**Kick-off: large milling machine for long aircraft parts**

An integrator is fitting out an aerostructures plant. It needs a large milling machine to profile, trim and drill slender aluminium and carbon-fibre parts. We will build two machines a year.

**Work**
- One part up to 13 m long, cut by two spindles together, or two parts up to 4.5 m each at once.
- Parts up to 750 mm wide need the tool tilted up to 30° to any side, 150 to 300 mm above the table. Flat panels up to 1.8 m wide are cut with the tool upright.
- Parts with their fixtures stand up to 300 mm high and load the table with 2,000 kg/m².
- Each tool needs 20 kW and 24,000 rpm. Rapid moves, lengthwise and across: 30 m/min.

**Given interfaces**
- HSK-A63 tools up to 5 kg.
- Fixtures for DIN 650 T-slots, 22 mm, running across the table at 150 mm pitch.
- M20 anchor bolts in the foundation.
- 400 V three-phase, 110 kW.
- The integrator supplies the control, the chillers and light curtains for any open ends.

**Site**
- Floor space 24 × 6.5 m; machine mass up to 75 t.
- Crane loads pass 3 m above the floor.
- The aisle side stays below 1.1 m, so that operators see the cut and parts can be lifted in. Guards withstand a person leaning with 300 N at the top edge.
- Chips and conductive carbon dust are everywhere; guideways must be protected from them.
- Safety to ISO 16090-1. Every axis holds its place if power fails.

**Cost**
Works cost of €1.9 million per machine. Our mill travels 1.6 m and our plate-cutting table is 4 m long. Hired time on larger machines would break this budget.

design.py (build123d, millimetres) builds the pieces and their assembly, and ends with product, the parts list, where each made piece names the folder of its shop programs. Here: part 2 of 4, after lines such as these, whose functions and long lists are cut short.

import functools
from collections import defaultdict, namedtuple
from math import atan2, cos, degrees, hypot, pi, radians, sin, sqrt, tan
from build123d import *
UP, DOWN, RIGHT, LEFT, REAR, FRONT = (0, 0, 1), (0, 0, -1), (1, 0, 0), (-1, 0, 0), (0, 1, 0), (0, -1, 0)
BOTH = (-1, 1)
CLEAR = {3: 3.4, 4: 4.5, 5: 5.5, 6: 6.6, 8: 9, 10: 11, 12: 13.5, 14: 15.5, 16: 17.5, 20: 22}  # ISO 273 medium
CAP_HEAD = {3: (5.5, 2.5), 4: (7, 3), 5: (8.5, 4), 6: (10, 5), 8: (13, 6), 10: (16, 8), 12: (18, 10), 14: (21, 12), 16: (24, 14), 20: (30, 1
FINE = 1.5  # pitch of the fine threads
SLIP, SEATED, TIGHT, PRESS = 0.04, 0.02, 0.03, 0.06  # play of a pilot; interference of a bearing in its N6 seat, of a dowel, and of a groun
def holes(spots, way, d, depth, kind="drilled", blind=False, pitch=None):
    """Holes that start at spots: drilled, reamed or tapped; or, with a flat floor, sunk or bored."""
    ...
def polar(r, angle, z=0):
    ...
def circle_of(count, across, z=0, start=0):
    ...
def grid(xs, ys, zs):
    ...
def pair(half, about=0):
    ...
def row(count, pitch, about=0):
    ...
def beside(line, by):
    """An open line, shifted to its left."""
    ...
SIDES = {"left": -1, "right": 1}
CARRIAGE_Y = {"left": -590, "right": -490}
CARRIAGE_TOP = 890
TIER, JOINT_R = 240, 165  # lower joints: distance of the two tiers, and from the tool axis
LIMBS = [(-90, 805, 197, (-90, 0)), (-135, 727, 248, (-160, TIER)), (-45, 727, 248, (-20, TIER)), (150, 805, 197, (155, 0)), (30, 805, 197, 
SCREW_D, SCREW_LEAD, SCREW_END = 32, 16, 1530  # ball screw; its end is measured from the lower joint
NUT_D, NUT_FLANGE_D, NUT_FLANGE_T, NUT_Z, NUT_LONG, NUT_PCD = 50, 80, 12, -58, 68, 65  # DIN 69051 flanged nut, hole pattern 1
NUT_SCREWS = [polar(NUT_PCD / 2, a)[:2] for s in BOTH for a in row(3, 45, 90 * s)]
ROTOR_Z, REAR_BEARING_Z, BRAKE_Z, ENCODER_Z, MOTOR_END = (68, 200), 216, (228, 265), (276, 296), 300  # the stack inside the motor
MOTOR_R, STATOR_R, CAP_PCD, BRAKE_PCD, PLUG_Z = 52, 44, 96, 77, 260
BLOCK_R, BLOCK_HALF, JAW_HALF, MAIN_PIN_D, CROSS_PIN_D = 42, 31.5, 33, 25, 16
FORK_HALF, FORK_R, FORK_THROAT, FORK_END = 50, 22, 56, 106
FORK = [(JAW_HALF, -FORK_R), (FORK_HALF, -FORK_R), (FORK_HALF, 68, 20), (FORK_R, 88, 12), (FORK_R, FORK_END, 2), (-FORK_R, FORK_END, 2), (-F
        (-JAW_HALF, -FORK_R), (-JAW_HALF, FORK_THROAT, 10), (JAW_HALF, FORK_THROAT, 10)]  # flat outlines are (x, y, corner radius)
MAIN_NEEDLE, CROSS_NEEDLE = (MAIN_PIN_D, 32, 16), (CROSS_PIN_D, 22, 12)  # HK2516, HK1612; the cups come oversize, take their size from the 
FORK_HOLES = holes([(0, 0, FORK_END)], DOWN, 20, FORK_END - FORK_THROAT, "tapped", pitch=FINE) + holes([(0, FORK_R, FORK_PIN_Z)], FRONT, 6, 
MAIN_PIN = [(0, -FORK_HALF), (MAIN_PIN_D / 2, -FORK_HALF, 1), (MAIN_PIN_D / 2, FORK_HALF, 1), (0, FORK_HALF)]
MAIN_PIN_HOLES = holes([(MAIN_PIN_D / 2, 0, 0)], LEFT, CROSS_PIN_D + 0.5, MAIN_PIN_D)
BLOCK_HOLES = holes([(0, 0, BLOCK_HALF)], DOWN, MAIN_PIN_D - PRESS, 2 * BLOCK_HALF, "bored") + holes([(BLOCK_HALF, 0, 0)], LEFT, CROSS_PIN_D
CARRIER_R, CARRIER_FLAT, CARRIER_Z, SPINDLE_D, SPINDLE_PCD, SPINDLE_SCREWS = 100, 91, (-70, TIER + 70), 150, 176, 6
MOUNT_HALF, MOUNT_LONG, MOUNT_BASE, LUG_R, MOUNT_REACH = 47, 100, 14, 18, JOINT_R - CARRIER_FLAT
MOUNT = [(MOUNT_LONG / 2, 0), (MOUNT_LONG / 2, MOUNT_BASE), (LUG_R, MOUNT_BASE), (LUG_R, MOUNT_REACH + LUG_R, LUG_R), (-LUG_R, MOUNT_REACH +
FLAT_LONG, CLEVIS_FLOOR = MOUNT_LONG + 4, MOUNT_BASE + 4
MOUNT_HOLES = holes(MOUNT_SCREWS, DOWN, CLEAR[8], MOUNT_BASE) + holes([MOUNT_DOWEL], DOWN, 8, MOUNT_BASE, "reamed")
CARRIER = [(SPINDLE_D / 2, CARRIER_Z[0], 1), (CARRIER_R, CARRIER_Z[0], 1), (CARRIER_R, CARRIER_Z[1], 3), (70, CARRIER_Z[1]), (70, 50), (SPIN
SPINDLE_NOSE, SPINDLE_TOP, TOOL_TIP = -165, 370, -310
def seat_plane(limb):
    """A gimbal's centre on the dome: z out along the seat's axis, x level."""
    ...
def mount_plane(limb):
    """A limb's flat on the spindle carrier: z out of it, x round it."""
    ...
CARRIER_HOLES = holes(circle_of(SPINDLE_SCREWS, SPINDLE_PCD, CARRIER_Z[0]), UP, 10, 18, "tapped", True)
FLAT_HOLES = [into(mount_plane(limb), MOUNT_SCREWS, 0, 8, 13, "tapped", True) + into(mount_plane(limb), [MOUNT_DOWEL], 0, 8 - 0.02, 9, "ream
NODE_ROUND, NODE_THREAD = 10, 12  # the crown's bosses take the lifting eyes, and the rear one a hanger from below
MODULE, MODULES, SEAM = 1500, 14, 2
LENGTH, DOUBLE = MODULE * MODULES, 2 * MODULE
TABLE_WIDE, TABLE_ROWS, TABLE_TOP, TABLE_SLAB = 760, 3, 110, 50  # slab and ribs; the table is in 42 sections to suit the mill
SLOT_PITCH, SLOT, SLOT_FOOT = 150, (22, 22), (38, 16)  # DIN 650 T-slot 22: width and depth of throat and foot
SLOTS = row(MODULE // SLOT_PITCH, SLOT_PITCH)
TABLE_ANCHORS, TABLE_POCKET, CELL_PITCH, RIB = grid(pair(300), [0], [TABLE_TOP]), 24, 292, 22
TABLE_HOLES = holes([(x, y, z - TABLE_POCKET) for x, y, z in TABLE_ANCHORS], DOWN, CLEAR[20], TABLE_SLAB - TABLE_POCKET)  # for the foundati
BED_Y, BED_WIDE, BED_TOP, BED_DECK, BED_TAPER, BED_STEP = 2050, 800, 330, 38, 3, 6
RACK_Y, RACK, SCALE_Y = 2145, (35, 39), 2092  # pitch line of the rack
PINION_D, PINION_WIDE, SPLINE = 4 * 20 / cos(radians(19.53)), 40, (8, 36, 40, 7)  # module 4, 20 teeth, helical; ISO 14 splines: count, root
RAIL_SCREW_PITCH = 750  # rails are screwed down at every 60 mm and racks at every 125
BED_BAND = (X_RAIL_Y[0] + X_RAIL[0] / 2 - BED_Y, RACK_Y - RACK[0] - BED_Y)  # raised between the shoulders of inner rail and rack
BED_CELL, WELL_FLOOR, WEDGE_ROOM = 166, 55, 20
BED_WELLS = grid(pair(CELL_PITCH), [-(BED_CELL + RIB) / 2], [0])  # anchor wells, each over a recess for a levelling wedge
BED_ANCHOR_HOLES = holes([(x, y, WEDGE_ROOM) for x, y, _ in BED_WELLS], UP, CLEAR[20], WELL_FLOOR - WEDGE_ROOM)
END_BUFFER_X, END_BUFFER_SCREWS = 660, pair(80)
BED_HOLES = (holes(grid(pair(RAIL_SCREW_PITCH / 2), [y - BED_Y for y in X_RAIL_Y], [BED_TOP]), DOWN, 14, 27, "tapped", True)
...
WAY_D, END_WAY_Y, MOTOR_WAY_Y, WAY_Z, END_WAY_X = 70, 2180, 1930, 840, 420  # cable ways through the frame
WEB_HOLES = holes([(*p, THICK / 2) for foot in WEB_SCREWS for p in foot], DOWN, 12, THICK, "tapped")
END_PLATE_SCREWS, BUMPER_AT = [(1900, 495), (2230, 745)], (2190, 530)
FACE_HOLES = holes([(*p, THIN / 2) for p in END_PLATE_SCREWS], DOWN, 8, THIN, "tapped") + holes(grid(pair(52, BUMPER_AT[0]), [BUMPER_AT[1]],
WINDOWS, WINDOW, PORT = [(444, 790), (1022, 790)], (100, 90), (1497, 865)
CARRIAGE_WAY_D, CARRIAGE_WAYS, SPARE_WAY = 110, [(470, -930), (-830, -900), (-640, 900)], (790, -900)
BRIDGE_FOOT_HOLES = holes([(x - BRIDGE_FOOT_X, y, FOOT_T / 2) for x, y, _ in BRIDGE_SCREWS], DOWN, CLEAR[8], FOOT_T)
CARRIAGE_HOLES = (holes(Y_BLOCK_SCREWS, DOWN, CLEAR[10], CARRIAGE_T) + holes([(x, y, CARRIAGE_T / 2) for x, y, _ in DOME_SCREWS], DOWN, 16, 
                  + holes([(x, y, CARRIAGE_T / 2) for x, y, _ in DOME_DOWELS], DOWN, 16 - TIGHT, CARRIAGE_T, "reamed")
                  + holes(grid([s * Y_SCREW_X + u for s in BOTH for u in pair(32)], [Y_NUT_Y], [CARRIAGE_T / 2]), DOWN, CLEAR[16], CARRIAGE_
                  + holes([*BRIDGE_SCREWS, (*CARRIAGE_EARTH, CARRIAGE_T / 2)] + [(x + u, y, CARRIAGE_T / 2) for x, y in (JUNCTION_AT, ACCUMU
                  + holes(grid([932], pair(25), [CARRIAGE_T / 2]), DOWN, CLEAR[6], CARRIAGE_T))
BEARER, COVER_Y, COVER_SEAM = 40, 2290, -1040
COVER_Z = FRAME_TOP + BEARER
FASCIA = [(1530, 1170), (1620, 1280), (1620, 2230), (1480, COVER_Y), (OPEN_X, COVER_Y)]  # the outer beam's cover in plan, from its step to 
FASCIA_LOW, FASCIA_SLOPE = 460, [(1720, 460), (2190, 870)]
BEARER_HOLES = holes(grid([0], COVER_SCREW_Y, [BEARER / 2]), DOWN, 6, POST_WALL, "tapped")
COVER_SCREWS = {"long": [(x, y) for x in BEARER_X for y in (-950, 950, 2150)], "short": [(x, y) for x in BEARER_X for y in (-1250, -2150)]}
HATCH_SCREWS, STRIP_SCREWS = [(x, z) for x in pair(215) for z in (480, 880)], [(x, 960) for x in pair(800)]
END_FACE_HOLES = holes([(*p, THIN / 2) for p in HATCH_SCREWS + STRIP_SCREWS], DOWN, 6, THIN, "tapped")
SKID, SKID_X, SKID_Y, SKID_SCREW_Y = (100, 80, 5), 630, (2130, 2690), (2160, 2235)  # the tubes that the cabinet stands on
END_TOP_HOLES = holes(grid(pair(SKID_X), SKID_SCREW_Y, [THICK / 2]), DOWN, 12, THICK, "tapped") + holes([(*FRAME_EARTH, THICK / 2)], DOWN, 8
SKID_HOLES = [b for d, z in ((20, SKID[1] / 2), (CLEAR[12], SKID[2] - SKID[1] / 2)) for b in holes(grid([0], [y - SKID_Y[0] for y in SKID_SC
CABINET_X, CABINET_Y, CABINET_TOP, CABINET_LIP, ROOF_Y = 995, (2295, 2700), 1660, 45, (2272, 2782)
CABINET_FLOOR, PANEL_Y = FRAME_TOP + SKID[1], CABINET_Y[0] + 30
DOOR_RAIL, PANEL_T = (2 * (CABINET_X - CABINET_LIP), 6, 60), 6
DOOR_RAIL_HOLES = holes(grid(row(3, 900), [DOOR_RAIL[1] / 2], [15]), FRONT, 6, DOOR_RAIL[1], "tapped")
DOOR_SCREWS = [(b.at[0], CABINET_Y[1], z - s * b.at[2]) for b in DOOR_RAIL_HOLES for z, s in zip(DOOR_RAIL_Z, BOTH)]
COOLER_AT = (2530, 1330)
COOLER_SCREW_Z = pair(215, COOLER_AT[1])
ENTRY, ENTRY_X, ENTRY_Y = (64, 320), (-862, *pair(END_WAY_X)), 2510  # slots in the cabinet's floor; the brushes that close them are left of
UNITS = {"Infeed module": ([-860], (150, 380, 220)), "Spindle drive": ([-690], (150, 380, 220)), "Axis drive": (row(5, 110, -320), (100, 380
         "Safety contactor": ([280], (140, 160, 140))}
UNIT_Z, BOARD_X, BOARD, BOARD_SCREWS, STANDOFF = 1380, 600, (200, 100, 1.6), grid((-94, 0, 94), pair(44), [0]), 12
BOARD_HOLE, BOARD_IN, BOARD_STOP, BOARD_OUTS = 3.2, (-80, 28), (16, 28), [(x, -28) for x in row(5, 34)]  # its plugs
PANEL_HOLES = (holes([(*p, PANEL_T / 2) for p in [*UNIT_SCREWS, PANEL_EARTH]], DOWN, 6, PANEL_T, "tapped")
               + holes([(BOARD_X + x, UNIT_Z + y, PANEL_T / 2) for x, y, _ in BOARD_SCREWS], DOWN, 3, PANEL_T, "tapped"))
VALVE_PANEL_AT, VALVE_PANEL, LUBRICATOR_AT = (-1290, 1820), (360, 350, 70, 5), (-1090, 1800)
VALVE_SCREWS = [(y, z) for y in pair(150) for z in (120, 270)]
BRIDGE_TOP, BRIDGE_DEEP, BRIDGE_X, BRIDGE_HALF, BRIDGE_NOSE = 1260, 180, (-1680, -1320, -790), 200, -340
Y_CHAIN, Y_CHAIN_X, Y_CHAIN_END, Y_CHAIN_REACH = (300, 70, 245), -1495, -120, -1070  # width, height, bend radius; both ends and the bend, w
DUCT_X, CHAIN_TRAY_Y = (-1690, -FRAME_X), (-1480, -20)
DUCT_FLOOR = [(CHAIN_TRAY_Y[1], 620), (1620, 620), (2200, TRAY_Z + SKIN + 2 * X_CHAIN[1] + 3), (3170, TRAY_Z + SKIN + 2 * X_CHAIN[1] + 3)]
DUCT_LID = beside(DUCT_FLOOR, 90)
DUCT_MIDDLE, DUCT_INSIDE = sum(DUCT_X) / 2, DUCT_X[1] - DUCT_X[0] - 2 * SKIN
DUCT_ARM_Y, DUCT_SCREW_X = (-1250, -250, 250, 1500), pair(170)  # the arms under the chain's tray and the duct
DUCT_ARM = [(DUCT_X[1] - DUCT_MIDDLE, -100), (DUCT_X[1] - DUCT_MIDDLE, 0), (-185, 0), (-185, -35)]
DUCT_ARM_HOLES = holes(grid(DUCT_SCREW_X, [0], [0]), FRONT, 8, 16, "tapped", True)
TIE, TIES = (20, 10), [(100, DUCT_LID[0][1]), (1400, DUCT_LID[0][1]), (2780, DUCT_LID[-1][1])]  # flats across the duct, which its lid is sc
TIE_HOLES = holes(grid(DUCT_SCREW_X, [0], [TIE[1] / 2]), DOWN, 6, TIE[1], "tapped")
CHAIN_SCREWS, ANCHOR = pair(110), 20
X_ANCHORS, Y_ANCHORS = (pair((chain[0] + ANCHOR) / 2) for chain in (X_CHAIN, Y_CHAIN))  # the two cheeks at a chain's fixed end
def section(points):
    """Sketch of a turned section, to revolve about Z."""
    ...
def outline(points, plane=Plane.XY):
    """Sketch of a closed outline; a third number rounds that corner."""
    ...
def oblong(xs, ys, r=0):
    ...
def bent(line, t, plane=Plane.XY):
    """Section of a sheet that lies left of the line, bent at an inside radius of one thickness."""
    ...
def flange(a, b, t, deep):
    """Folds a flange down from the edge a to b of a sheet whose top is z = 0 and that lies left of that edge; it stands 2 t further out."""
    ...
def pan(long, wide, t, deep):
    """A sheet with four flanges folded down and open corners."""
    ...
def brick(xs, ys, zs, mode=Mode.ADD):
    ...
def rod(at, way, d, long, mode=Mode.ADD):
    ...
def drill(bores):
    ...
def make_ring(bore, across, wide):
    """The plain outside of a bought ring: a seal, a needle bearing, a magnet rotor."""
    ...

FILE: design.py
def make_limb_nut():
    with BuildPart() as nut:
        revolve(section([(SCREW_D / 2 + 0.02, -NUT_FLANGE_T), (NUT_FLANGE_D / 2, -NUT_FLANGE_T), (NUT_FLANGE_D / 2, 0), (NUT_D / 2 - SLIP / 2, 0), (NUT_D / 2 - SLIP / 2, NUT_LONG, 1), (SCREW_D / 2 + 0.02, NUT_LONG)]))
        drill(holes([(*p, 0) for p in NUT_SCREWS], DOWN, CLEAR[8], NUT_FLANGE_T))
    return nut.part


def make_limb_stator():
    low, high = ROTOR_Z
    with BuildPart() as stator:
        revolve(section([(30.5, low - 13), (42, low - 13, 3), (42, low), (STATOR_R - SLIP / 2, low), (STATOR_R - SLIP / 2, high), (41, high), (41, high + 6, 2), (30.5, high + 6)]))
    return stator.part


def make_limb_brake():
    with BuildPart() as brake:
        add(make_ring(60, 84, BRAKE_Z[1] - BRAKE_Z[0]))
        brick(pair(12), (-43, -34), (0, 40), Mode.SUBTRACT)  # way for the stator's leads
        drill(holes(circle_of(3, BRAKE_PCD, 0, 90), UP, CLEAR[4], 40))
    return brake.part


def make_lock_nut(d, across, wide):
    with BuildPart() as nut:
        revolve(section([(d / 2, 0), (across / 2, 0, wide / 3), (across / 2, wide), (d / 2, wide)]))
        with PolarLocations(across / 2, 4):
            Box(5, 6, 2 * wide, mode=Mode.SUBTRACT)
    return nut.part


def make_motor_plug():
    with BuildPart() as plug:
        revolve(section([(0, -7), (8, -7), (8, 0), (11.5, 0), (11.5, 5), (9.5, 5), (9.5, 9), (11.5, 9), (11.5, 26, 2), (0, 26)]))
    return plug.part


def make_hose_hanger():
    with BuildPart() as hanger:
        rod((0, 0, 0), DOWN, NODE_THREAD, 40)
        rod((0, -12, -72), REAR, 70, 24)
        rod((0, -12, -72), REAR, 60, 24, Mode.SUBTRACT)
    return hanger.part


def make_fork():
    with BuildPart() as fork:
        extrude(outline(FORK, Plane.XZ), FORK_R, both=True)
        extrude(outline([(-FORK_R, -FORK_R, FORK_R), (FORK_R, -FORK_R, FORK_R), (FORK_R, FORK_END), (-FORK_R, FORK_END)], Plane.YZ), FORK_HALF, both=True, mode=Mode.INTERSECT)
        rod((FORK_HALF, 0, 0), LEFT, MAIN_NEEDLE[1] - SEATED, 2 * FORK_HALF, Mode.SUBTRACT)
        drill(FORK_HOLES)
    return fork.part


def make_cross_block():
    with BuildPart() as block:
        Sphere(BLOCK_R, rotation=(0, 0, 90))
        Box(2 * BLOCK_HALF, 3 * BLOCK_R, 2 * BLOCK_HALF, mode=Mode.INTERSECT)
        drill(BLOCK_HOLES)
    return block.part


def make_main_pin():
    with BuildPart() as pin:
        revolve(section(MAIN_PIN))
        drill(MAIN_PIN_HOLES)
    return pin.part


def make_clevis_mount():
    with BuildPart() as mount:
        extrude(outline(MOUNT, Plane.YZ), MOUNT_HALF, both=True)
        brick(pair(JAW_HALF), pair(LUG_R), (CLEVIS_FLOOR, MOUNT_REACH + LUG_R), Mode.SUBTRACT)
        rod((MOUNT_HALF, 0, MOUNT_REACH), LEFT, CROSS_NEEDLE[1] - SEATED, 2 * MOUNT_HALF, Mode.SUBTRACT)
        drill(MOUNT_HOLES)
    return mount.part


def make_hinge_mount():
    with BuildPart() as mount:
        extrude(outline(MOUNT, Plane.YZ), BLOCK_HALF, both=True)
        brick(pair(MOUNT_HALF), pair(MOUNT_LONG / 2), (0, MOUNT_BASE))
        rod((BLOCK_HALF, 0, MOUNT_REACH), LEFT, MAIN_PIN_D - PRESS, 2 * BLOCK_HALF, Mode.SUBTRACT)
        drill(MOUNT_HOLES)
    return mount.part


def make_spindle_carrier():
    with BuildPart() as carrier:
        revolve(section(CARRIER))
        for limb, bores in zip(LIMBS, FLAT_HOLES):
            extrude(outline(oblong(pair(60), pair(FLAT_LONG / 2)), mount_plane(limb)), 12, mode=Mode.SUBTRACT)
            drill(bores)
        drill(CARRIER_HOLES)
    return carrier.part


def make_spindle_case():
    face = CARRIER_Z[0]
    with BuildPart() as case:
        revolve(section([(35, SPINDLE_NOSE), (65, SPINDLE_NOSE, 8), (65, face - 25), (CARRIER_R, face - 25, 2), (CARRIER_R, face), (SPINDLE_D / 2 - SLIP / 2, face), (SPINDLE_D / 2 - SLIP / 2, 48, 1), (69, 48),
                         (69, SPINDLE_TOP - 35), (55, SPINDLE_TOP - 35), (55, SPINDLE_TOP, 4), (0, SPINDLE_TOP), (0, 302), (35, 302)]))
        drill(holes(circle_of(SPINDLE_SCREWS, SPINDLE_PCD, face), DOWN, CLEAR[10], 25))
    return case.part


def make_spindle_shaft():
    face = SPINDLE_NOSE - 5
    with BuildPart() as shaft:  # HSK-A63 taper, DIN 69893: 48 at the face, 1 in 10
        revolve(section([(24, face), (34.97, face, 1), (34.97, 300), (0, 300), (0, face + 34), (22.3, face + 34)]))
    return shaft.part


def make_tool_holder():
    with BuildPart() as holder:  # HSK-A63 shrink chuck
        revolve(section([(10, -80), (16, -80), (21, -26), (31.5, -26), (31.5, -21), (27.5, -18), (31.5, -15), (31.5, 0), (24, 0), (22.4, 32), (0, 32), (0, -35), (10, -35)]))
    return holder.part


def make_cutter():
    with BuildPart() as cutter:
        revolve(section([(0, 1), (10.01, 0), (10.01, 105, 1), (0, 105)]))
        with PolarLocations(9, 3):
            Cylinder(5, 80, mode=Mode.SUBTRACT)
    return cutter.part


# ---------------------------------------------------------------- table, beds and guards: pieces
def tube(wide, high, wall, plane=Plane.XY):
    with BuildSketch(plane) as sketch:
        RectangleRounded(wide, high, 1.5 * wall)
        RectangleRounded(wide - 2 * wall, high - 2 * wall, 0.5 * wall, mode=Mode.SUBTRACT)
    return sketch.sketch


def cut_round(spots, d):
    """Round holes right through a flat plate."""
    with Locations(*[tuple(p)[:2] for p in spots]):
        Cylinder(d / 2, 200, mode=Mode.SUBTRACT)


def cut_out(points):
    extrude(outline(points), 100, both=True, mode=Mode.SUBTRACT)


def cell(long, wide, high):
    """The room between a casting's ribs, with its draft and fillets."""
    with BuildPart() as room:
        Box(long, wide, high, align=(Align.CENTER, Align.CENTER, Align.MIN))
        draft(room.faces().filter_by(Axis.Z, reverse=True), Plane.XY, 1)
        fillet(room.edges().filter_by_position(Axis.Z, 1, high + 1), 10)
    return room.part


def table_cells():
    room = cell(CELL_PITCH - RIB, 218, TABLE_TOP - TABLE_SLAB + 10)
    return [Pos(at) * room for at in grid(row(5, CELL_PITCH), row(3, 218 + RIB), [-10])]


def bed_cells():
    room, recess = (cell(CELL_PITCH - RIB, BED_CELL, high + 10) for high in (BED_TOP - BED_DECK, WEDGE_ROOM))
    return [Pos(x, y, -10) * (recess if (x, y, z) in BED_WELLS else room) for x, y, z in grid(row(5, CELL_PITCH), row(4, BED_CELL + RIB), [0])]


@functools.cache
def table_casting(stock=0):
    with BuildPart() as table:
        brick(pair((MODULE - SEAM) / 2), pair((TABLE_WIDE - SEAM) / 2), (-stock, TABLE_TOP + stock))
        draft(table.faces().filter_by(Axis.Z, reverse=True), Plane.XY, 1)
        add(table_cells(), mode=Mode.SUBTRACT)
        with Locations(*TABLE_ANCHORS):  # pockets for the anchor nuts
            Cone(24, 27, 2 * TABLE_POCKET, mode=Mode.SUBTRACT)
    return table.part


def make_table_section():
    with BuildPart() as table:
        add(table_casting())
        for x in SLOTS:
            brick(pair(SLOT[0] / 2, x), pair(TABLE_WIDE), (TABLE_TOP - SLOT[1], TABLE_TOP), Mode.SUBTRACT)
            brick(pair(SLOT_FOOT[0] / 2, x), pair(TABLE_WIDE), (TABLE_TOP - SLOT[1] - SLOT_FOOT[1], TABLE_TOP - SLOT[1]), Mode.SUBTRACT)
        drill(TABLE_HOLES)
    return table.part


@functools.cache
def bed_casting(stock=0):
    with BuildPart() as bed:
        brick(pair((MODULE - SEAM) / 2), pair(BED_WIDE / 2), (-stock, BED_TOP + BED_STEP + stock))
        draft(bed.faces().filter_by(Axis.Y), Plane.XY, BED_TAPER)
        draft(bed.faces().filter_by(Axis.X), Plane.XY, 1)
        add(bed_cells(), mode=Mode.SUBTRACT)
        well = cell(CELL_PITCH - RIB, BED_CELL, BED_TOP + 20 - WELL_FLOOR)
        add([Plane((x, y, BED_TOP + 20), RIGHT, DOWN) * well for x, y, _ in BED_WELLS], mode=Mode.SUBTRACT)
    return bed.part


def make_bed_section():
    with BuildPart() as bed:
        add(bed_casting())
        for ys in ((-BED_WIDE, BED_BAND[0]), (BED_BAND[1], BED_WIDE)):
            brick(pair(MODULE), ys, (BED_TOP, BED_TOP + 2 * BED_STEP), Mode.SUBTRACT)
        drill(BED_HOLES + BED_ANCHOR_HOLES)
    return bed.part


def rail_section(wide, high, play=0):
    w, waist = wide / 2 + play, 0.36 * wide + play
    half = [(w, -play), (w, 0.4 * high), (waist, 0.55 * high), (waist, 0.65 * high), (w, 0.8 * high), (w, high - 3 + play), (w - 3, high + play)]
    return outline(half + [(-y, z) for y, z in half[::-1]], Plane.YZ)


def make_rail(size, long, spots, screw):
    with BuildPart() as rail:
        extrude(rail_section(*size), long / 2, both=True)
        tops = grid(spots, [0], [size[1]])
        drill(holes(tops, DOWN, CAP_HEAD[screw][0] + 2, screw + 4, "sunk") + holes(tops, DOWN, CLEAR[screw], size[1]))
    return rail.part


def block_holes(block, spacing, screw):
    return holes(grid(pair(spacing[0] / 2), pair(spacing[1] / 2), [block[1]]), DOWN, screw, screw + 10, "tapped")


def make_block(size, block, spacing, screw):
    wide, high, long = block
    with BuildPart() as runner:
        brick(pair(0.36 * long), pair(wide / 2), (10, high))
        brick(pair(long / 2), pair(0.9 * size[0]), (10, high - 3))  # end caps with their wipers
        extrude(rail_section(*size, 0.05), long, both=True, mode=Mode.SUBTRACT)
        drill(block_holes(block, spacing, screw))
    return runner.part


def make_rack():
    with BuildPart() as rack:  # drawn to its pitch line
        brick(pair(DOUBLE / 2 - 0.1), (-RACK[0], 0), (0, RACK[1]))
        tops = grid(row(4, RAIL_SCREW_PITCH), [-21], [RACK[1]])
        drill(holes(tops, DOWN, 18, 12, "sunk") + holes(tops, DOWN, CLEAR[10], RACK[1]))
    return rack.part


def make_tape(long):
    with BuildPart() as tape:
        brick(pair(long / 2), pair(5), (0, 2))
    return tape.part


def make_end_buffer():
    reach = LENGTH / 2 - MODULE / 2 - END_BUFFER_X - X_END - SOLE_X[1]
    with BuildPart() as buffer:
        brick(pair(45), pair(105), (0, 25))
        brick(pair(45), pair(55), (25, 125))
        rod((0, 0, SOLE_Z + SOLE_T / 2 - BED_TOP - BED_STEP), LEFT, 70, reach)
        drill(holes(grid([0], END_BUFFER_SCREWS, [25]), DOWN, CLEAR[16], 25))
    return buffer.part


def channel(wide, high, t, plane=Plane.YZ, other=None):
    return bent([(-wide / 2, high), (-wide / 2, 0), (wide / 2, 0), (wide / 2, other or high)], t, plane)


def make_chip_trough():
    with BuildPart() as trough:
        extrude(channel(TROUGH_WIDE, TABLE_TOP - GRATING_HIGH, SKIN), (DOUBLE - SEAM) / 2, both=True)
    return trough.part


def make_grating():
    with BuildPart() as grating:
        meshes = [Wire.make_rect(195, 50, Plane(p)) for p in grid(row(15, 199.5), row(9, 55.4), [0])]
        extrude(Face(Wire.make_rect(DOUBLE - SEAM, TROUGH_WIDE), meshes), GRATING_HIGH, UP, clean=False)
    return grating.part


def make_guard_panel():
    """Built with its face on z = 0, y up the machine."""
    t, half, top, low = GUARD_T, (MODULE - GUARD_SEAM) / 2, GUARD_TOP, FOOT_T
    with BuildPart() as panel:
        extrude(bent([(top - GUARD_LIP, -GUARD_DEEP), (top, -GUARD_DEEP), (top, 0), (low, 0), (low, -36)], t, Plane.YZ), half - 2 * t, both=True)
        flange((half - 2 * t, low + 3 * t), (half - 2 * t, top - 3 * t), t, 25)
        flange((2 * t - half, top - 3 * t), (2 * t - half, low + 3 * t), t, 25)
        brick(pair(48), (low - 1, low + 2 * t + 1), (-40, 1), Mode.SUBTRACT)  # round the post
        drill(holes([(x, low, -t - POST / 2 - y) for x, y, _ in FOOT_SCREWS], REAR, 7, t) + holes([(ARM_X, LIP_SCREW_Z, -GUARD_DEEP)], UP, 7, t))
    return panel.part


def make_post_foot():
    with BuildPart() as foot:
        extrude(outline(oblong(pair(95), (-POST / 2, 110), 6)), FOOT_T / 2, both=True)
        cut_round(grid(pair(60), [80], [0]), 14)  # floor anchors
        drill(POST_FOOT_HOLES)
    return foot.part


def make_post(long, bores=()):
    with BuildPart() as post:
        extrude(tube(POST, POST, POST_WALL), long)
        if bores:
            drill(bores)
    return post.part


def make_front_arm():
    with BuildPart() as arm:
        extrude(outline(FRONT_ARM), ARM_T / 2, both=True)
        drill(FRONT_ARM_HOLES)
    return arm.part


def make_rear_arm():
    with BuildPart() as arm:
        extrude(outline(REAR_ARM), ARM_T / 2, both=True)
        drill(REAR_ARM_HOLES)
    return arm.part


def make_bellows_guide():
    with BuildPart() as guide:
        extrude(tube(GUIDE, GUIDE, TUBE_WALL, Plane.YZ), (DOUBLE - SEAM) / 2, both=True)
    return guide.part


def make_top_rail():
    with BuildPart() as rail:
        extrude(tube(POST, GUIDE, TUBE_WALL, Plane.YZ), (DOUBLE - SEAM) / 2, both=True)
    return rail.part


def make_rear_panel():
    edge = [(x + ARM_X + u, z) for x in (0, -MODULE) for u, z in ((9, REAR_TOP - GUIDE), (9, TRAY_Z - 75), (-9, TRAY_Z - 75), (-9, REAR_TOP - GUIDE))]
    half = (DOUBLE - GUARD_SEAM) / 2
    with BuildPart() as panel:
        extrude(outline([(-half, FOOT_T), (half, FOOT_T), (half, REAR_TOP - GUIDE), *edge, (-half, REAR_TOP - GUIDE)]), GUARD_T / 2, both=True)
        cut_round([(x, z) for x in pair(MODULE - PANEL_SCREW_X) for z in PANEL_SCREW_Z], 7)
    return panel.part


def make_x_chain_tray():
    with BuildPart() as tray:
        extrude(channel(TRAY_WIDE, TRAY_HIGH, SKIN), (DOUBLE - SEAM) / 2, both=True)
        cut_round([(REAR_POST_X + ARM_X - k * MODULE, TRAY_SCREW_Y - TRAY_Y) for k in (0, 1)], 7)
        cut_round(grid(pair(MODULE - X_CHAIN_FIXED, FEED_X), X_ANCHORS, [0]), CLEAR[8])
        cut_out(oblong(pair(150, FEED_X + MODULE), pair(70), 30))
    return tray.part


def make_end_wall(which):
    wide, high = END_WALL[which]
    with BuildPart() as wall:
        pan(wide, high, SKIN, END_WALL_DEEP)
        spots = [(s * (y - DOOR_HALF - wide / 2), z) for y, z in WAY_COVER_SCREWS[which] for s in BOTH] + [(0, z) for z in PANEL_SCREW_Z]
        cut_round([(x, z - FOOT_T - high / 2) for x, z in spots], 7)
        brick(pair(POST / 2 + 2), pair(2 * SKIN + 1, -high / 2), (-END_WALL_DEEP - 1, 1), Mode.SUBTRACT)  # round the post
    return wall.part


def bellows_holes(which, long):
    return [b for s in BOTH for b in holes([(s * long / 2, y, z) for y, z in WAY_COVER_SCREWS[which]], (-s, 0, 0), 6, PLEAT_FRAME, "tapped")]


def make_bellows(which, long, pleats, tapped=False):
    """Coated fabric, folded in pleats between two end frames."""
    line, free = WAY_COVER[which], long - 2 * PLEAT_FRAME
    flanks = [free * share / (2 * count) for share, count in pleats[::WAYS[which]] for _ in range(2 * count)]
    folds = [(sum(flanks[:k]) - free / 2, (PLEAT_DEEP - 2.5) * (k % 2)) for k in range(len(flanks) + 1)]
    wave = [(-long / 2, 0), *folds, (long / 2, 0), (long / 2, PLEAT_DEEP), (free / 2, PLEAT_DEEP), *[(x, d + 2.5) for x, d in folds[::-1]], (-free / 2, PLEAT_DEEP), (-long / 2, PLEAT_DEEP)]
    lines = {d: beside(line, -d) for _, d in wave}
    with BuildPart() as bellows:
        loft([Face(Wire.make_polygon([(x, *lines[d][k]) for x, d in wave])) for k in range(len(line))], ruled=True, clean=False)
        if tapped:
            drill(bellows_holes(which, long))
    return bellows.part


def chain_holes(end):
    return holes([(end[0], y, end[1]) for y in CHAIN_SCREWS], DOWN, 8, 20, "tapped")


ANCHOR_HOLES = holes([(0, 0, 0)], UP, 8, 20, "tapped")

def make_chain_anchor():
    with BuildPart() as anchor:
        brick(pair(28), pair(ANCHOR / 2), (0, 55))
        drill(ANCHOR_HOLES)
    return anchor.part


def make_chain(size, start, bend, end, sag=()):
    """An energy chain along x: from its fixed end, round its bend, to its moving end. start and end are its brackets' faces."""
    wide, high, r = size
    low = start[1] + high / 2
    run = [(bend, low + 2 * r), *sag, (end[0] - 25, sag[-1][1] if sag else low + 2 * r)]
    turn = [(bend + r * sin(pi * k / 8), low + r - r * cos(pi * k / 8)) for k in range(8)]
    line = [(start[0] - 25, low), *turn, *run]
    band = beside(line, high / 2 - 1) + beside(line, 1 - high / 2)[::-1]
    with BuildPart() as chain:
        for y in pair(wide / 2 - 8):
            extrude(outline(band, Plane.XZ.offset(y)), 8, both=True)
        bars = []
        for a, b in zip(map(Vector, line), map(Vector, line[1:])):
            count, way = max(1, round((b - a).length / 95)), (b - a).normalized()
            for p in (a + (b - a) * ((k + 0.5) / count) for k in range(count)):
                bars += [Plane((p.X, 0, p.Y), (way.X, 0, way.Y), (-way.Y, 0, way.X)).offset(z).location for z in pair(high / 2 - 6)]
        with Locations(*bars):
            Box(30, wide - 16, 8)
        brick(pair(28, end[0]), pair(wide / 2 - 1), (run[-1][1] + high / 2 - 22, end[1]))
        drill(chain_holes(end))
    return chain.part


X_CHAIN_ENDS = (-X_CHAIN_START, TRAY_Z + SKIN), (X_CHAIN_END, DUCT_FLOOR[-1][1])
X_CHAIN_SAG = [(x, DUCT_FLOOR[-1][1] - X_CHAIN[1] / 2 + z) for x, z in ((1150, 270), (700, 180), (200, 60), (-300, 0))]


def y_chain_ends(side):
    return (-Y_CHAIN_END, DUCT_FLOOR[0][1] + SKIN), (-Y_CHAIN_END - CARRIAGE_Y[side], BRIDGE_TOP - SKIN)


def make_x_chain():
    return make_chain(X_CHAIN, X_CHAIN_ENDS[0], X_CHAIN_BEND, X_CHAIN_ENDS[1], X_CHAIN_SAG)


def make_y_chain(side):
    start, end = y_chain_ends(side)
    return make_chain(Y_CHAIN, start, -Y_CHAIN_REACH - CARRIAGE_Y[side] / 2, end)


def make_feed_box():
    with BuildPart() as box:
        brick(pair(300), pair(110), (0, 600))
        brick(pair(290), (110, 115), (10, 590))
        rod((180, 115, 480), REAR, 70, 35)  # main switch
        rod((-180, 115, 480), REAR, 22, 25)  # stop button
        rod((-180, 140, 480), REAR, 40, 15)
    return box.part


# ---------------------------------------------------------------- gantry: pieces
def make_sole_plate():
    (x0, x1), (y0, y1) = SOLE_X, SOLE_Y
    with BuildPart() as plate:
        extrude(outline([(x0, y0), (x1, y0), (x1, y1), (53, y1), (53, PINION_Y - 53, 53), (-53, PINION_Y - 53, 53), (-53, y1), (x0, y1)]), SOLE_T / 2, both=True)
        drill(SOLE_HOLES)
    return plate.part


def make_saddle_rib():
    with BuildPart() as rib:
        extrude(outline([(1800, FRAME_LOW), (2350, FRAME_LOW), (2450, 540), (2450, 670), (2400, 700), (2050, 700)]), THIN / 2, both=True)
    return rib.part


def make_beam_flange(bores=()):
    with BuildPart() as bar:
        Box(FRAME_X - OPEN_X, 2 * FRAME_Y, THICK)
        if bores:
            drill(bores)
    return bar.part


def make_beam_web():
    with BuildPart() as web:  # each web is two halves, butt welded: the laser's table is 4 m
        extrude(outline(oblong((0, FRAME_Y), WEB_Z)), THICK / 2, both=True)
        cut_round([(END_WAY_Y, WAY_Z), (MOTOR_WAY_Y, WAY_Z)], WAY_D)
        drill(WEB_HOLES)
    return web.part


def make_beam_face(windows=False):
    with BuildPart() as face:
        extrude(outline(oblong((0, FRAME_Y), WEB_Z)), THIN / 2, both=True)
        if windows:
            for y, z in WINDOWS:
                cut_out(oblong(pair(WINDOW[0] / 2, y), pair(WINDOW[1] / 2, z), 8))
            cut_round([PORT], 90)
        drill(FACE_HOLES)
    return face.part


def make_beam_bulkhead(window=False):
    with BuildPart() as plate:
        Box(FRAME_X - OPEN_X - THICK - THIN, WEB_Z[1] - WEB_Z[0], THIN)
        if window:
            cut_out(oblong(pair(90), pair(190), 50))
    return plate.part


def make_end_web():
    with BuildPart() as web:
        extrude(outline(oblong(pair(OPEN_X), (FRAME_LOW, WEB_Z[1]))), THICK / 2, both=True)
    return web.part


def make_end_face():
    with BuildPart() as face:
        extrude(outline([(-OPEN_X, FRAME_LOW), (-195, FRAME_LOW), (-195, 928, 20), (195, 928, 20), (195, FRAME_LOW), (OPEN_X, FRAME_LOW), (OPEN_X, WEB_Z[1]), (-OPEN_X, WEB_Z[1])]), THIN / 2, both=True)
        cut_round([(x, WAY_Z) for x in pair(END_WAY_X)], WAY_D)
        drill(END_FACE_HOLES)
    return face.part


def make_end_top():
    with BuildPart() as top:
        extrude(outline(oblong(pair(OPEN_X), (OPEN_Y, FRAME_Y))), THICK / 2, both=True)
        drill(END_TOP_HOLES)
    return top.part


def make_drive_hatch():
    with BuildPart() as hatch:
        extrude(outline(oblong(pair(235), (FRAME_LOW + 5, 940), 8)), SKIN / 2, both=True)
        cut_round(HATCH_SCREWS, 7)
    return hatch.part


def make_saddle_hood():
    with BuildPart() as hood:
        extrude(bent(HOOD, GUARD_T, Plane.YZ), HOOD_HALF, both=True)
        drill(holes(grid(STRAP_X, [STRAP_SCREW], [0]), UP, CLEAR[8], GUARD_T))
    return hood.part


def make_hood_strap():
    over = beside(HOOD, -GUARD_T)
    with BuildPart() as strap:
        extrude(bent([*over[:-1], (over[-1][0], 50)], GUARD_T, Plane.YZ), 25, both=True)
        drill(holes([(0, STRAP_SCREW, GUARD_T)], UP, CLEAR[8], GUARD_T))
    return strap.part


def make_rail_ledge():
    with BuildPart() as ledge:
        Box(LEDGE[0], LEDGE[2], LEDGE[1])
        drill(LEDGE_HOLES)
    return ledge.part


def make_cover_bearer():
    with BuildPart() as bearer:
        extrude(tube(BEARER, BEARER, POST_WALL, Plane.XZ), FRAME_Y, both=True)
        drill(BEARER_HOLES)
    return bearer.part


def fascia_line(which):
    return [(FASCIA[0][0], (COVER_SEAM if which == "long" else -COVER_SEAM) + SEAM), *FASCIA]


def make_cover_top(which):
    """The short one is built toward +y, as the long one, and turned over."""
    line = fascia_line(which)
    with BuildPart() as top:
        extrude(outline([(OPEN_X, line[0][1]), *line]), SKIN / 2, both=True)
        cut_round([(x, y if which == "long" else -y) for x, y in COVER_SCREWS[which]], 7)
    return top.part


def make_fascia(which, mirrored=False):
    with BuildPart() as fascia:
        extrude(bent(fascia_line(which), SKIN, Plane.XY.offset(FASCIA_LOW)), COVER_Z - FASCIA_LOW, UP)
        extrude(outline([*FASCIA_SLOPE, (2400, FASCIA_SLOPE[1][1]), (2400, FASCIA_LOW)], Plane.YZ), 2000, RIGHT, mode=Mode.SUBTRACT)
        if mirrored:
            mirror(about=Plane.XZ, mode=Mode.REPLACE)
    return fascia.part


def make_end_strip():
    """Over the front end beam; built with its top on z = 0 and its front on y = 0."""
    t, wide, high = SKIN, FRAME_Y + SKIN - OPEN_Y, BEARER + SKIN
    with BuildPart() as strip:
        x0, x1 = 2 * t - FRAME_X, OPEN_X - SEAM
        extrude(outline(oblong((x0, x1), (2 * t, wide - 2 * t))), -t)
        flange((x0 + t, 2 * t), (x1, 2 * t), t, 100)
        flange((x1, wide - 2 * t), (x0 + t, wide - 2 * t), t, high)
        flange((x0, wide - 3 * t), (x0, 3 * t), t, high)
        drill(holes([(x, 0, z - COVER_Z - t) for x, z in STRIP_SCREWS], REAR, 7, t))
    return strip.part


def make_end_strip_left():
    with BuildPart() as strip:
        add(make_end_strip())
        mirror(about=Plane.XZ, mode=Mode.REPLACE)
    return strip.part


def make_bellows_plate(which):
    line = WAY_COVER[which]
    under = beside(line, 3 - PLEAT_DEEP)[-1][1]
    top = [(2700, 1080), (2200, 1080), (1670, 625)] if which == "rear" else [*line[:0:-1], (1670, 405)]
    with BuildPart() as plate:
        extrude(outline([(1670, 385), (1820, 385), (2270, 735), (line[1][0] + 60, under), (top[0][0], under), *top]), SKIN / 2, both=True)
        cut_round(END_PLATE_SCREWS, CLEAR[8])
    return plate.part


def make_bumper():
    long = X_NEAREST / 2 - FRAME_X
    head = long - 30
    with BuildPart() as bumper:
        brick(pair(70), pair(40), (0, 16))
        revolve(section([(0, 16), (35, 16), (35, head - BUMPER_STROKE), (15, head - BUMPER_STROKE), (15, head), (35, head), (35, long, 3), (0, long)]))
        drill(holes(grid(pair(52), [0], [0]), UP, CLEAR[12], 16))
    return bumper.part


REDUCER_HOLES = holes(circle_of(4, SERVO_PCD, REDUCER_HIGH, 45), DOWN, 8, 16, "tapped")


def make_reducer_case():
    with BuildPart() as case:
        brick(pair(115), pair(70), (0, 20))
        rod((0, 0, -20), UP, 100, 20)
        rod((0, 0, 0), UP, 136, REDUCER_HIGH)
        brick(pair(69), pair(69), (REDUCER_HIGH - 30, REDUCER_HIGH))
        drill(holes([(0, 0, -20)], UP, 60, 200) + holes([(0, 0, REDUCER_HIGH)], DOWN, SERVO_PILOT, 6) + holes(REDUCER_SCREWS, DOWN, CLEAR[12], 20) + REDUCER_HOLES)
    return case.part


def splines(tip):
    count, root, _, wide = SPLINE
    with BuildSketch() as sketch:
        with PolarLocations(root / 2, count):
            Rectangle(tip - root + 4, wide)
        Circle(tip / 2, mode=Mode.INTERSECT)
        Circle(root / 2)
    return sketch.sketch


def make_pinion():
    with BuildPart() as pinion:  # drawn to its pitch circle
        rod((0, 0, 0), UP, PINION_D - 0.2, PINION_WIDE)
        extrude(splines(SPLINE[2]), PINION_WIDE, mode=Mode.SUBTRACT)
    return pinion.part


def make_reducer_output():
    low = BED_TOP + 3 - FRAME_LOW
    with BuildPart() as output:
        extrude(Plane.XY.offset(low) * splines(SPLINE[2] + PRESS), PINION_WIDE)
        rod((0, 0, low + PINION_WIDE), UP, 59.94, 79.9 - low - PINION_WIDE)
    return output.part


def make_servo_case(long):
    with BuildPart() as case:
        extrude(outline(oblong(pair(65), pair(65), 10)), 12)
        revolve(section([(0, -5), (SERVO_PILOT / 2 - SLIP / 2, -5, 0.5), (SERVO_PILOT / 2 - SLIP / 2, 0), (63, 0), (63, long - 40), (50, long - 40), (50, long, 4), (0, long)]))
        brick((50, 88), pair(18), (long - 90, long - 50))  # socket for the one cable of motor, brake and encoder
        drill(holes([(0, 0, -5)], UP, 60, long - 50) + holes(circle_of(4, SERVO_PCD, 0, 45), UP, CLEAR[8], 12))
    return case.part


def make_servo_rotor(long):
    d, out = SERVO_SHAFT
    with BuildPart() as rotor:
        revolve(section([(0, -out), (d / 2, -out, 1), (d / 2, -4), (29.97, -4), (29.97, long - 56), (0, long - 56)]))
    return rotor.part


def reader_holes(high):
    return holes(grid(pair(25), [0], [high]), DOWN, 6, 12, "tapped")


def make_reader(high, ys):
    with BuildPart() as reader:
        brick(pair(40), ys, (0, high))
        drill(reader_holes(high))
    return reader.part


def make_y_buffer():
    with BuildPart() as buffer:
        brick(pair(20), pair(42), (0, 80))
        brick((20, 60), pair(40), (45, 95))
        drill(holes(grid([0], pair(24), [0]), UP, CLEAR[12], 80))
    return buffer.part


def make_bearing_bracket():
    with BuildPart() as arm:
        extrude(outline(BEARING_BRACKET), BEARING_BRACKET_T / 2, both=True)
        cut_round([(0, 0)], FLOAT_BEARING[1] + SLIP)
        drill(BEARING_BRACKET_HOLES + BEARING_FOOT_HOLES)
    return arm.part


def make_motor_bracket():
    with BuildPart() as arm:
        extrude(outline(MOTOR_BRACKET), BRACKET_T / 2, both=True)
        cut_round([(0, 0)], SERVO_PILOT)
        drill(MOTOR_BRACKET_HOLES + MOTOR_FOOT_HOLES)
    return arm.part


def make_nut_bracket():
    with BuildPart() as arm:
        extrude(outline(NUT_BRACKET), NUT_BRACKET_T / 2, both=True)
        cut_round([(0, 0)], Y_NUT_D)
        drill(NUT_BRACKET_HOLES + NUT_BRACKET_TOP_HOLES)
    return arm.part


def make_y_screw():
    end, r = Y_BEARING_Y, FLOAT_BEARING[0] / 2
    with BuildPart() as screw:
        revolve(section([(0, -end - 95), (12, -end - 95, 1), (12, -end - 44), (r, -end - 44), (r, -end), (16, -end), (16, 55 - end), (Y_SCREW_D / 2, 55 - end), (Y_SCREW_D / 2, end - 55), (16, end - 55),
                         (16, end - FLOAT_BEARING[2]), (r + SEATED / 2, end - FLOAT_BEARING[2]), (r + SEATED / 2, end + 4, 1), (0, end + 4)]))
    return screw.part


def make_y_nut():
    across, thick = Y_NUT_FLANGE
    with BuildPart() as nut:
        revolve(section([(Y_SCREW_D / 2 + 0.02, -86), (Y_NUT_D / 2 - SLIP / 2, -86, 1), (Y_NUT_D / 2 - SLIP / 2, 0), (across / 2, 0), (across / 2, thick), (Y_SCREW_D / 2 + 0.02, thick)]))
        drill(holes([(*p, 0) for p in Y_NUT_SCREWS], UP, CLEAR[8], thick))
    return nut.part


def make_fixed_bearing_outer():
    with BuildPart() as ring:
        add(make_ring(40.06, *FIXED[1:]))
        drill(holes(circle_of(4, FIXED_PCD, 0, 45), UP, CLEAR[6], FIXED[2]))
    return ring.part


def make_coupling():
    with BuildPart() as coupling:
        revolve(section([(12, 0), (33, 0, 1), (33, 26), (28, 26), (28, 52), (33, 52), (33, 78, 1), (12, 78)]))
    return coupling.part


def make_carriage_plate(up=1):
    """The left one lies turned over (up = -1), so its screws are sunk from the other face."""
    with BuildPart() as plate:
        Box(2 * CARRIAGE_X, 2 * CARRIAGE_HALF, CARRIAGE_T)
        cut_round([(0, 0)], CARRIAGE_BORE)
        cut_round([*CARRIAGE_WAYS, SPARE_WAY], CARRIAGE_WAY_D)
        drill(CARRIAGE_HOLES)
        drill(holes(grid([s * Y_SCREW_X + u for s in BOTH for u in pair(32)], [Y_NUT_Y], [up * CARRIAGE_T / 2]), (0, 0, -up), CAP_HEAD[16][0] + 2, Y_NUT_SINK, "sunk"))
    return plate.part


def make_carriage_skirt():
    with BuildPart() as skirt:
        Box(1680, SKIRT_DEEP, THICK)
    return skirt.part


def make_pad():
    with BuildPart() as pad:
        extrude(outline(oblong(pair(75), pair(28), 4)), 10)
    return pad.part


def foot_plate(half, wide, screws):
    """The foot of a bought unit, with holes for two M8 screws."""
    brick(pair(half), pair(wide / 2), (0, 5))
    drill(holes(grid(pair(screws), [0], [0]), UP, CLEAR[8], 5))


def make_junction_box():
    with BuildPart() as box:
        foot_plate(128, 50, 115)
        extrude(outline(oblong(pair(100), pair(55), 8)), 70)
    return box.part


def make_accumulator():
    with BuildPart() as bottle:
        revolve(outline([(0, -12), (10, -12), (10, 0), (18, 0), (18, 30), (42, 45, 15), (42, 150, 15), (12, 165), (12, 205), (0, 205)], Plane.XZ))
    return bottle.part


BOOSTER_HOLES = holes([(-62, 0, 215)], DOWN, 20, 14, "tapped", pitch=FINE)


def make_booster():
    with BuildPart() as booster:
        foot_plate(128, 90, 115)
        brick(pair(95), pair(40), (5, 120))
        brick((-92, -32), pair(30), (120, 215))
        rod((42, 0, 120), UP, 70, 130)
        rod((42, 0, 250), UP, 104, 140)
        drill(BOOSTER_HOLES)
    return booster.part


def make_lubricator():
    with BuildPart() as pump:
        foot_plate(155, 80, 140)
        extrude(outline(oblong((-120, 10), pair(70), 10)), 60)
        extrude(outline(oblong((20, 122), pair(70), 10)), 95)
    return pump.part


def make_valve_panel():
    wide, high, foot, t = VALVE_PANEL
    with BuildPart() as panel:
        extrude(bent([(0, high), (0, 0), (foot, 0)], t, Plane.XZ), wide / 2, both=True)
        drill(holes(grid([45], pair(140), [0]), UP, CLEAR[8], t) + holes([(0, y, z) for y, z in VALVE_SCREWS], RIGHT, 7, t))
    return panel.part


VALVE_HOLES = holes(grid(pair(150), [0], [0]), UP, 6, 11, "tapped")


def make_air_unit():
    with BuildPart() as unit:
        brick(pair(165), pair(15), (0, 14))
        for x in row(3, 85):
            brick(pair(32, x), pair(24), (14, 76))
            rod((x, -85, 45), REAR, 44, 140)
        drill(VALVE_HOLES)
    return unit.part


def make_valve_island():
    with BuildPart() as island:
        brick(pair(165), pair(30), (0, 20))
        for x in row(6, 44):
            brick(pair(16, x), pair(50), (20, 58))
        drill(VALVE_HOLES)
    return island.part


def make_bridge_foot():
    with BuildPart() as foot:
        extrude(outline(oblong(pair(44), pair(238), 6)), FOOT_T / 2, both=True)
        drill(BRIDGE_FOOT_HOLES)
    return foot.part


def make_bridge_hood():
    (x0, x1, x2), t = BRIDGE_X, SKIN
    x0, x2, half = x0 + 2 * t, x2 - 2 * t, BRIDGE_HALF - 2 * t
    with BuildPart() as hood:
        extrude(outline([(x0, BRIDGE_NOSE), (x1, BRIDGE_NOSE), (x1, -half), (x2, -half), (x2, half), (x0, half)]), -t)
        for a, b in (((x1 + 2 * t, -half), (x2 - t, -half)), ((x2, t - half), (x2, half - t)), ((x2 - t, half), (x0 + t, half)), ((x0, half - t), (x0, BRIDGE_NOSE))):
            flange(a, b, t, BRIDGE_DEEP)
        cut_round([(Y_CHAIN_X + x, Y_CHAIN_END) for x in CHAIN_SCREWS], CLEAR[8])
    return hood.part


def make_bridge_hood_left():
    with BuildPart() as hood:
        add(make_bridge_hood())
        mirror(about=Plane.XZ, mode=Mode.REPLACE)
    return hood.part


def make_y_chain_tray():
    y0, y1 = CHAIN_TRAY_Y
    with BuildPart() as tray:
        extrude(channel(DUCT_X[1] - DUCT_X[0], 60, SKIN, Plane.XZ, 135), (y1 - y0) / 2, both=True)
        cut_round(grid(DUCT_SCREW_X, [y - (y0 + y1) / 2 for y in DUCT_ARM_Y[:2]], [0]), CLEAR[8])
        cut_round(grid([Y_CHAIN_X - DUCT_MIDDLE + x for x in Y_ANCHORS], pair(Y_CHAIN_END - (y0 + y1) / 2), [0]), CLEAR[8])  # for either hand
    return tray.part


def make_duct_arm():
    with BuildPart() as arm:
        extrude(outline(DUCT_ARM), THICK / 2, both=True)
        drill(DUCT_ARM_HOLES)
    return arm.part


def make_duct_floor():
    with BuildPart() as floor:
        extrude(bent(DUCT_FLOOR, SKIN, Plane.YZ), DUCT_INSIDE / 2, both=True)
        spots = grid(pair(X_CHAIN_END - DUCT_MIDDLE), [TRAY_Y + y for y in CHAIN_SCREWS], [DUCT_FLOOR[-1][1]])  # for either hand
        drill(holes(spots + grid(DUCT_SCREW_X, DUCT_ARM_Y[2:], [DUCT_FLOOR[0][1]]), UP, CLEAR[8], SKIN))
        for x in pair(130):
            extrude(outline(oblong(pair(45, x), pair(90, TRAY_Y), 20), Plane.XY.offset(DUCT_FLOOR[-1][1])), SKIN, mode=Mode.SUBTRACT)
    return floor.part


def make_duct_tie():
    with BuildPart() as tie:
        Box(DUCT_INSIDE, *TIE)
        drill(TIE_HOLES)
    return tie.part


def make_duct_lid():
    with BuildPart() as lid:
        extrude(bent([(DUCT_LID[-1][0], DUCT_FLOOR[-1][1] + SKIN + 1), *DUCT_LID[::-1]], SKIN, Plane.YZ), (DUCT_INSIDE - SEAM) / 2, both=True)
        drill(holes([(x, y, z) for x in DUCT_SCREW_X for y, z in TIES], DOWN, 7, SKIN))
    return lid.part


def make_duct_side(opening=False):
    with BuildPart() as side:
        extrude(outline([*DUCT_FLOOR, *DUCT_LID[::-1]]), SKIN / 2, both=True)
        if opening:
            cut_out(oblong((2260, 2720), (DUCT_FLOOR[-1][1] + 9, DUCT_LID[-1][1] - 9), 15))
    return side.part


def make_cabinet_skid():
    with BuildPart() as skid:
        extrude(tube(*SKID, Plane.XZ), SKID_Y[1] - SKID_Y[0], REAR)
        drill(SKID_HOLES)
    return skid.part


def make_cabinet_wall(mirrored=False):
    x, deep = CABINET_X, CABINET_Y[1] - CABINET_Y[0]
    with BuildPart() as wall:
        extrude(bent([(CABINET_LIP - x, deep), (-x, deep), (-x, 0), (x, 0), (x, deep), (x - CABINET_LIP, deep)], SKIN), CABINET_TOP - SKIN - FRAME_TOP, UP)
        for s in BOTH:
            brick(pair(SKID[0] / 2 + 1, s * SKID_X), pair(10), (-1, SKID[1]), Mode.SUBTRACT)
        brick(pair(10, -x), (50, deep - 20), (-1, 60), Mode.SUBTRACT)  # way for the cables, under the floor
        y = COOLER_AT[0] - CABINET_Y[0]
        for z in pair(115, COOLER_AT[1] - FRAME_TOP):  # the cooler's air, out and back
            extrude(outline(oblong(pair(120, y), pair(65, z), 10), Plane.YZ.offset(-x)), 10, both=True, mode=Mode.SUBTRACT)
        drill(holes([(-x, y, z - FRAME_TOP) for z in COOLER_SCREW_Z], RIGHT, 7, SKIN))
        if mirrored:
            mirror(about=Plane.YZ, mode=Mode.REPLACE)
    return wall.part


def make_door_rail():
    with BuildPart() as rail:
        Box(*DOOR_RAIL)
        drill(DOOR_RAIL_HOLES)
    return rail.part


def make_cable_entry():
    wide, long = ENTRY
    with BuildPart() as frame:
        extrude(outline(oblong(pair(wide / 2 + 12), pair(long / 2 + 12), 10)), 5)
        cut_out(oblong(pair(wide / 2 - 2), pair(long / 2 - 2), 8))
    return frame.part


def make_cabinet_floor():
    with BuildPart() as floor:
        extrude(outline(oblong(pair(CABINET_X - SKIN), (CABINET_Y[0] + SKIN, CABINET_Y[1] - SKIN), 4)), SKIN / 2, both=True)
        for x in ENTRY_X:
            cut_out(oblong(pair(ENTRY[0] / 2, x), pair(ENTRY[1] / 2, ENTRY_Y), 10))
    return floor.part


def make_mounting_plate():
    with BuildPart() as plate:
        extrude(outline(oblong(pair(950), (CABINET_FLOOR + SKIN, 1640))), PANEL_T / 2, both=True)
        drill(PANEL_HOLES)
    return plate.part


def make_cabinet_roof():
    with BuildPart() as roof:
        pan(2 * CABINET_X + 36, ROOF_Y[1] - ROOF_Y[0], SKIN, 22)
    return roof.part


def make_cabinet_door():
    with BuildPart() as door:
        extrude(outline(oblong(pair(CABINET_X - 8), (CABINET_FLOOR, CABINET_TOP - 30), 8)), SKIN / 2, both=True)
        cut_round([(x, z) for x, _, z in DOOR_SCREWS], 7)
    return door.part


COOLER_HOLES = holes(grid([0], [z - COOLER_AT[1] for z in COOLER_SCREW_Z], [0]), UP, 6, 12, "tapped")


def make_cooler():
    with BuildPart() as cooler:
        extrude(outline(oblong(pair(160), (0, 150), 14), Plane.XZ), 243, both=True)
        for y in row(9, 14, -130):  # grille
            brick(pair(105), pair(4, y), (144, 151), Mode.SUBTRACT)
        brick(pair(35), pair(18, 160), (147, 151), Mode.SUBTRACT)  # display
        drill(COOLER_HOLES)
    return cooler.part


def make_unit(name):
    wide, high, deep = UNITS[name][1]
    with BuildPart() as unit:
        brick(pair(wide / 2), pair(high / 2), (0, deep))
        brick(pair(20), pair(high / 2 + 22), (0, 4))
        for y in row(4, high / 5):  # sockets
            brick(pair(wide / 4), pair(high / 16, y), (deep - 8, deep + 1), Mode.SUBTRACT)
        drill(holes(grid([0], pair(high / 2 + 12), [0]), UP, CLEAR[6], 4))
    return unit.part


def make_standoff():
    with BuildPart() as standoff:
        with BuildSketch():
            RegularPolygon(2.75, 6, major_radius=False)
        extrude(amount=STANDOFF)
        rod((0, 0, 0), DOWN, 3, 6)
        rod((0, 0, STANDOFF), DOWN, 3, 8, Mode.SUBTRACT)
    return standoff.part


def make_brake_board():
    with BuildPart() as board:
        brick(pair(BOARD[0] / 2), pair(BOARD[1] / 2), (0, BOARD[2]))
        cut_round(BOARD_SCREWS, BOARD_HOLE)
    return board.part


# ---------------------------------------------------------------- putting it together
EARTH = "#9db41e"  # green and yellow
places, bodies = defaultdict(list), defaultdict(list)
joins, joints, loops, couples, drives, stops, tools, cables, slings, mounted = ([] for _ in range(10))


class Bench:
    """Places copies in a frame of its own, on one body, and keeps the order in which they go in. hand = -1 lays the same pieces out in mirror image."""

    def __init__(self, body, plane=Plane.XY, hand=1, steps=None):
        self.body, self.plane, self.hand, self.steps = body, plane, hand, [] if steps is None else steps

    def way(self, v):
        x, y, z = v
        return self.plane.x_dir * (self.hand * x) + self.plane.y_dir * y + self.plane.z_dir * z

    def point(self, p):
        return self.plane.origin + self.way(p)

    def frame(self, at=(0, 0, 0), z=UP, x=None, even="y"):
        """even: the piece's axis across its own plane of symmetry, which turns round on the other hand."""
        x = x or (REAR if abs(tuple(z)[0]) > 0.99 else RIGHT)
        return Plane(self.point(at), self.way(x) * (self.hand if even == "x" else 1), self.way(z) * (self.hand if even == "z" else 1))

    def on(self, body=None, plane=None):
        """The same order, for another body or frame."""
        return Bench(body or self.body, plane or self.plane, 1 if plane else self.hand, self.steps)

    def aside(self, body=None, plane=None):
        """A bench for a group that is built aside."""
        return Bench(body or self.body, plane or self.plane, 1 if plane else self.hand)

    def copy(self, piece, *where, **words):
        places[piece].append(Location(self.frame(*where, **words)))
        bodies[self.body].append(f"{piece}-{len(places[piece])}")
        return bodies[self.body][-1]

    def step(self, names, way=UP, travel=100):
        self.steps.append({"put": list(names), "from": self.way(way), "travel": travel})
        return names

    def put(self, piece, at=(0, 0, 0), z=UP, x=None, even="y", way=None, travel=100):
        return self.step([self.copy(piece, at, z, x, even)], way or z, travel)[0]

    def puts(self, piece, spots, z=UP, x=None, even="y", way=None, travel=100):
        return self.step([self.copy(piece, at, z, x, even) for at in spots], way or z, travel)

    def screws(self, d, long, spots, z=UP, *further):
        """further: the rest of their way, once they are out of their holes."""
        self.puts(f"Screw M{d}x{long}", spots, z, travel=long + 5)
        if further:
            self.by_path(self.way(z) * (long + 5), *map(self.way, further))

    def take(self, name, other, way=UP, travel=100):
        self.steps.append({"group": name, "steps": other.steps})
        self.step(["@" + name], way, travel)

    def by_path(self, *moves):
        """The last step goes by these moves, from its place outward."""
        self.steps[-1] = {"put": self.steps[-1]["put"], "path": list(moves)}

    def joint(self, name, kind, moves, at=(0, 0, 0), axis=UP, **words):
        joints.append({"name": name, "type": kind, "on": self.body, "moves": moves, "at": self.point(at), "axis": self.way(axis), **words})

    def run(self, *spots):
        return [[self.body, self.point(p)] for p in spots]


def join(how, first, *others):
    joins.extend([first, other, how] for other in others)


def on_screw(at):
    """Where a ring lug lies on an upright earthing screw."""
    return (at[0], at[1], at[2] + 5)


def cable(d, colour, *runs):
    cables.append({"d": d, "finish": f"{colour} rubber", "through": [p for run in runs for p in run]})


def carrier_plane(at, tilt_x=0, tilt_y=0):
    """The spindle's frame over the carriage's middle; limb 1's single hinge sets its roll."""
    axis = Vector(UP).rotate(Axis.X, tilt_x).rotate(Axis.Y, tilt_y)
    return Plane(at, axis.cross(seat_plane(LIMBS[0]).origin + Vector(0, 0, CARRIAGE_TOP) - Vector(at)).normalized(), axis)


def limb_lengths(*pose):
    carrier = carrier_plane(*pose)
    return [(seat_plane(limb).origin + Vector(0, 0, CARRIAGE_TOP) - carrier.from_local_coords(polar(JOINT_R, *limb[3]))).length for limb in LIMBS]


def heads_still(but=None):
    freedoms = (" nod", " sway", ".slide", ".turn", " wrist")
    return {f"{side} limb {k + 1}{freedom}": 0 for side in SIDES if side != but for k in range(len(LIMBS)) for freedom in freedoms}


def bearing(kind, inner, outer, at, z=UP, way=None, travel=100):
    """Both rings of a bearing go in together, each on its own body."""
    return outer.step([inner.copy(f"{kind} inner ring", at, z), outer.copy(f"{kind} outer ring", at, z)], way or z, travel)
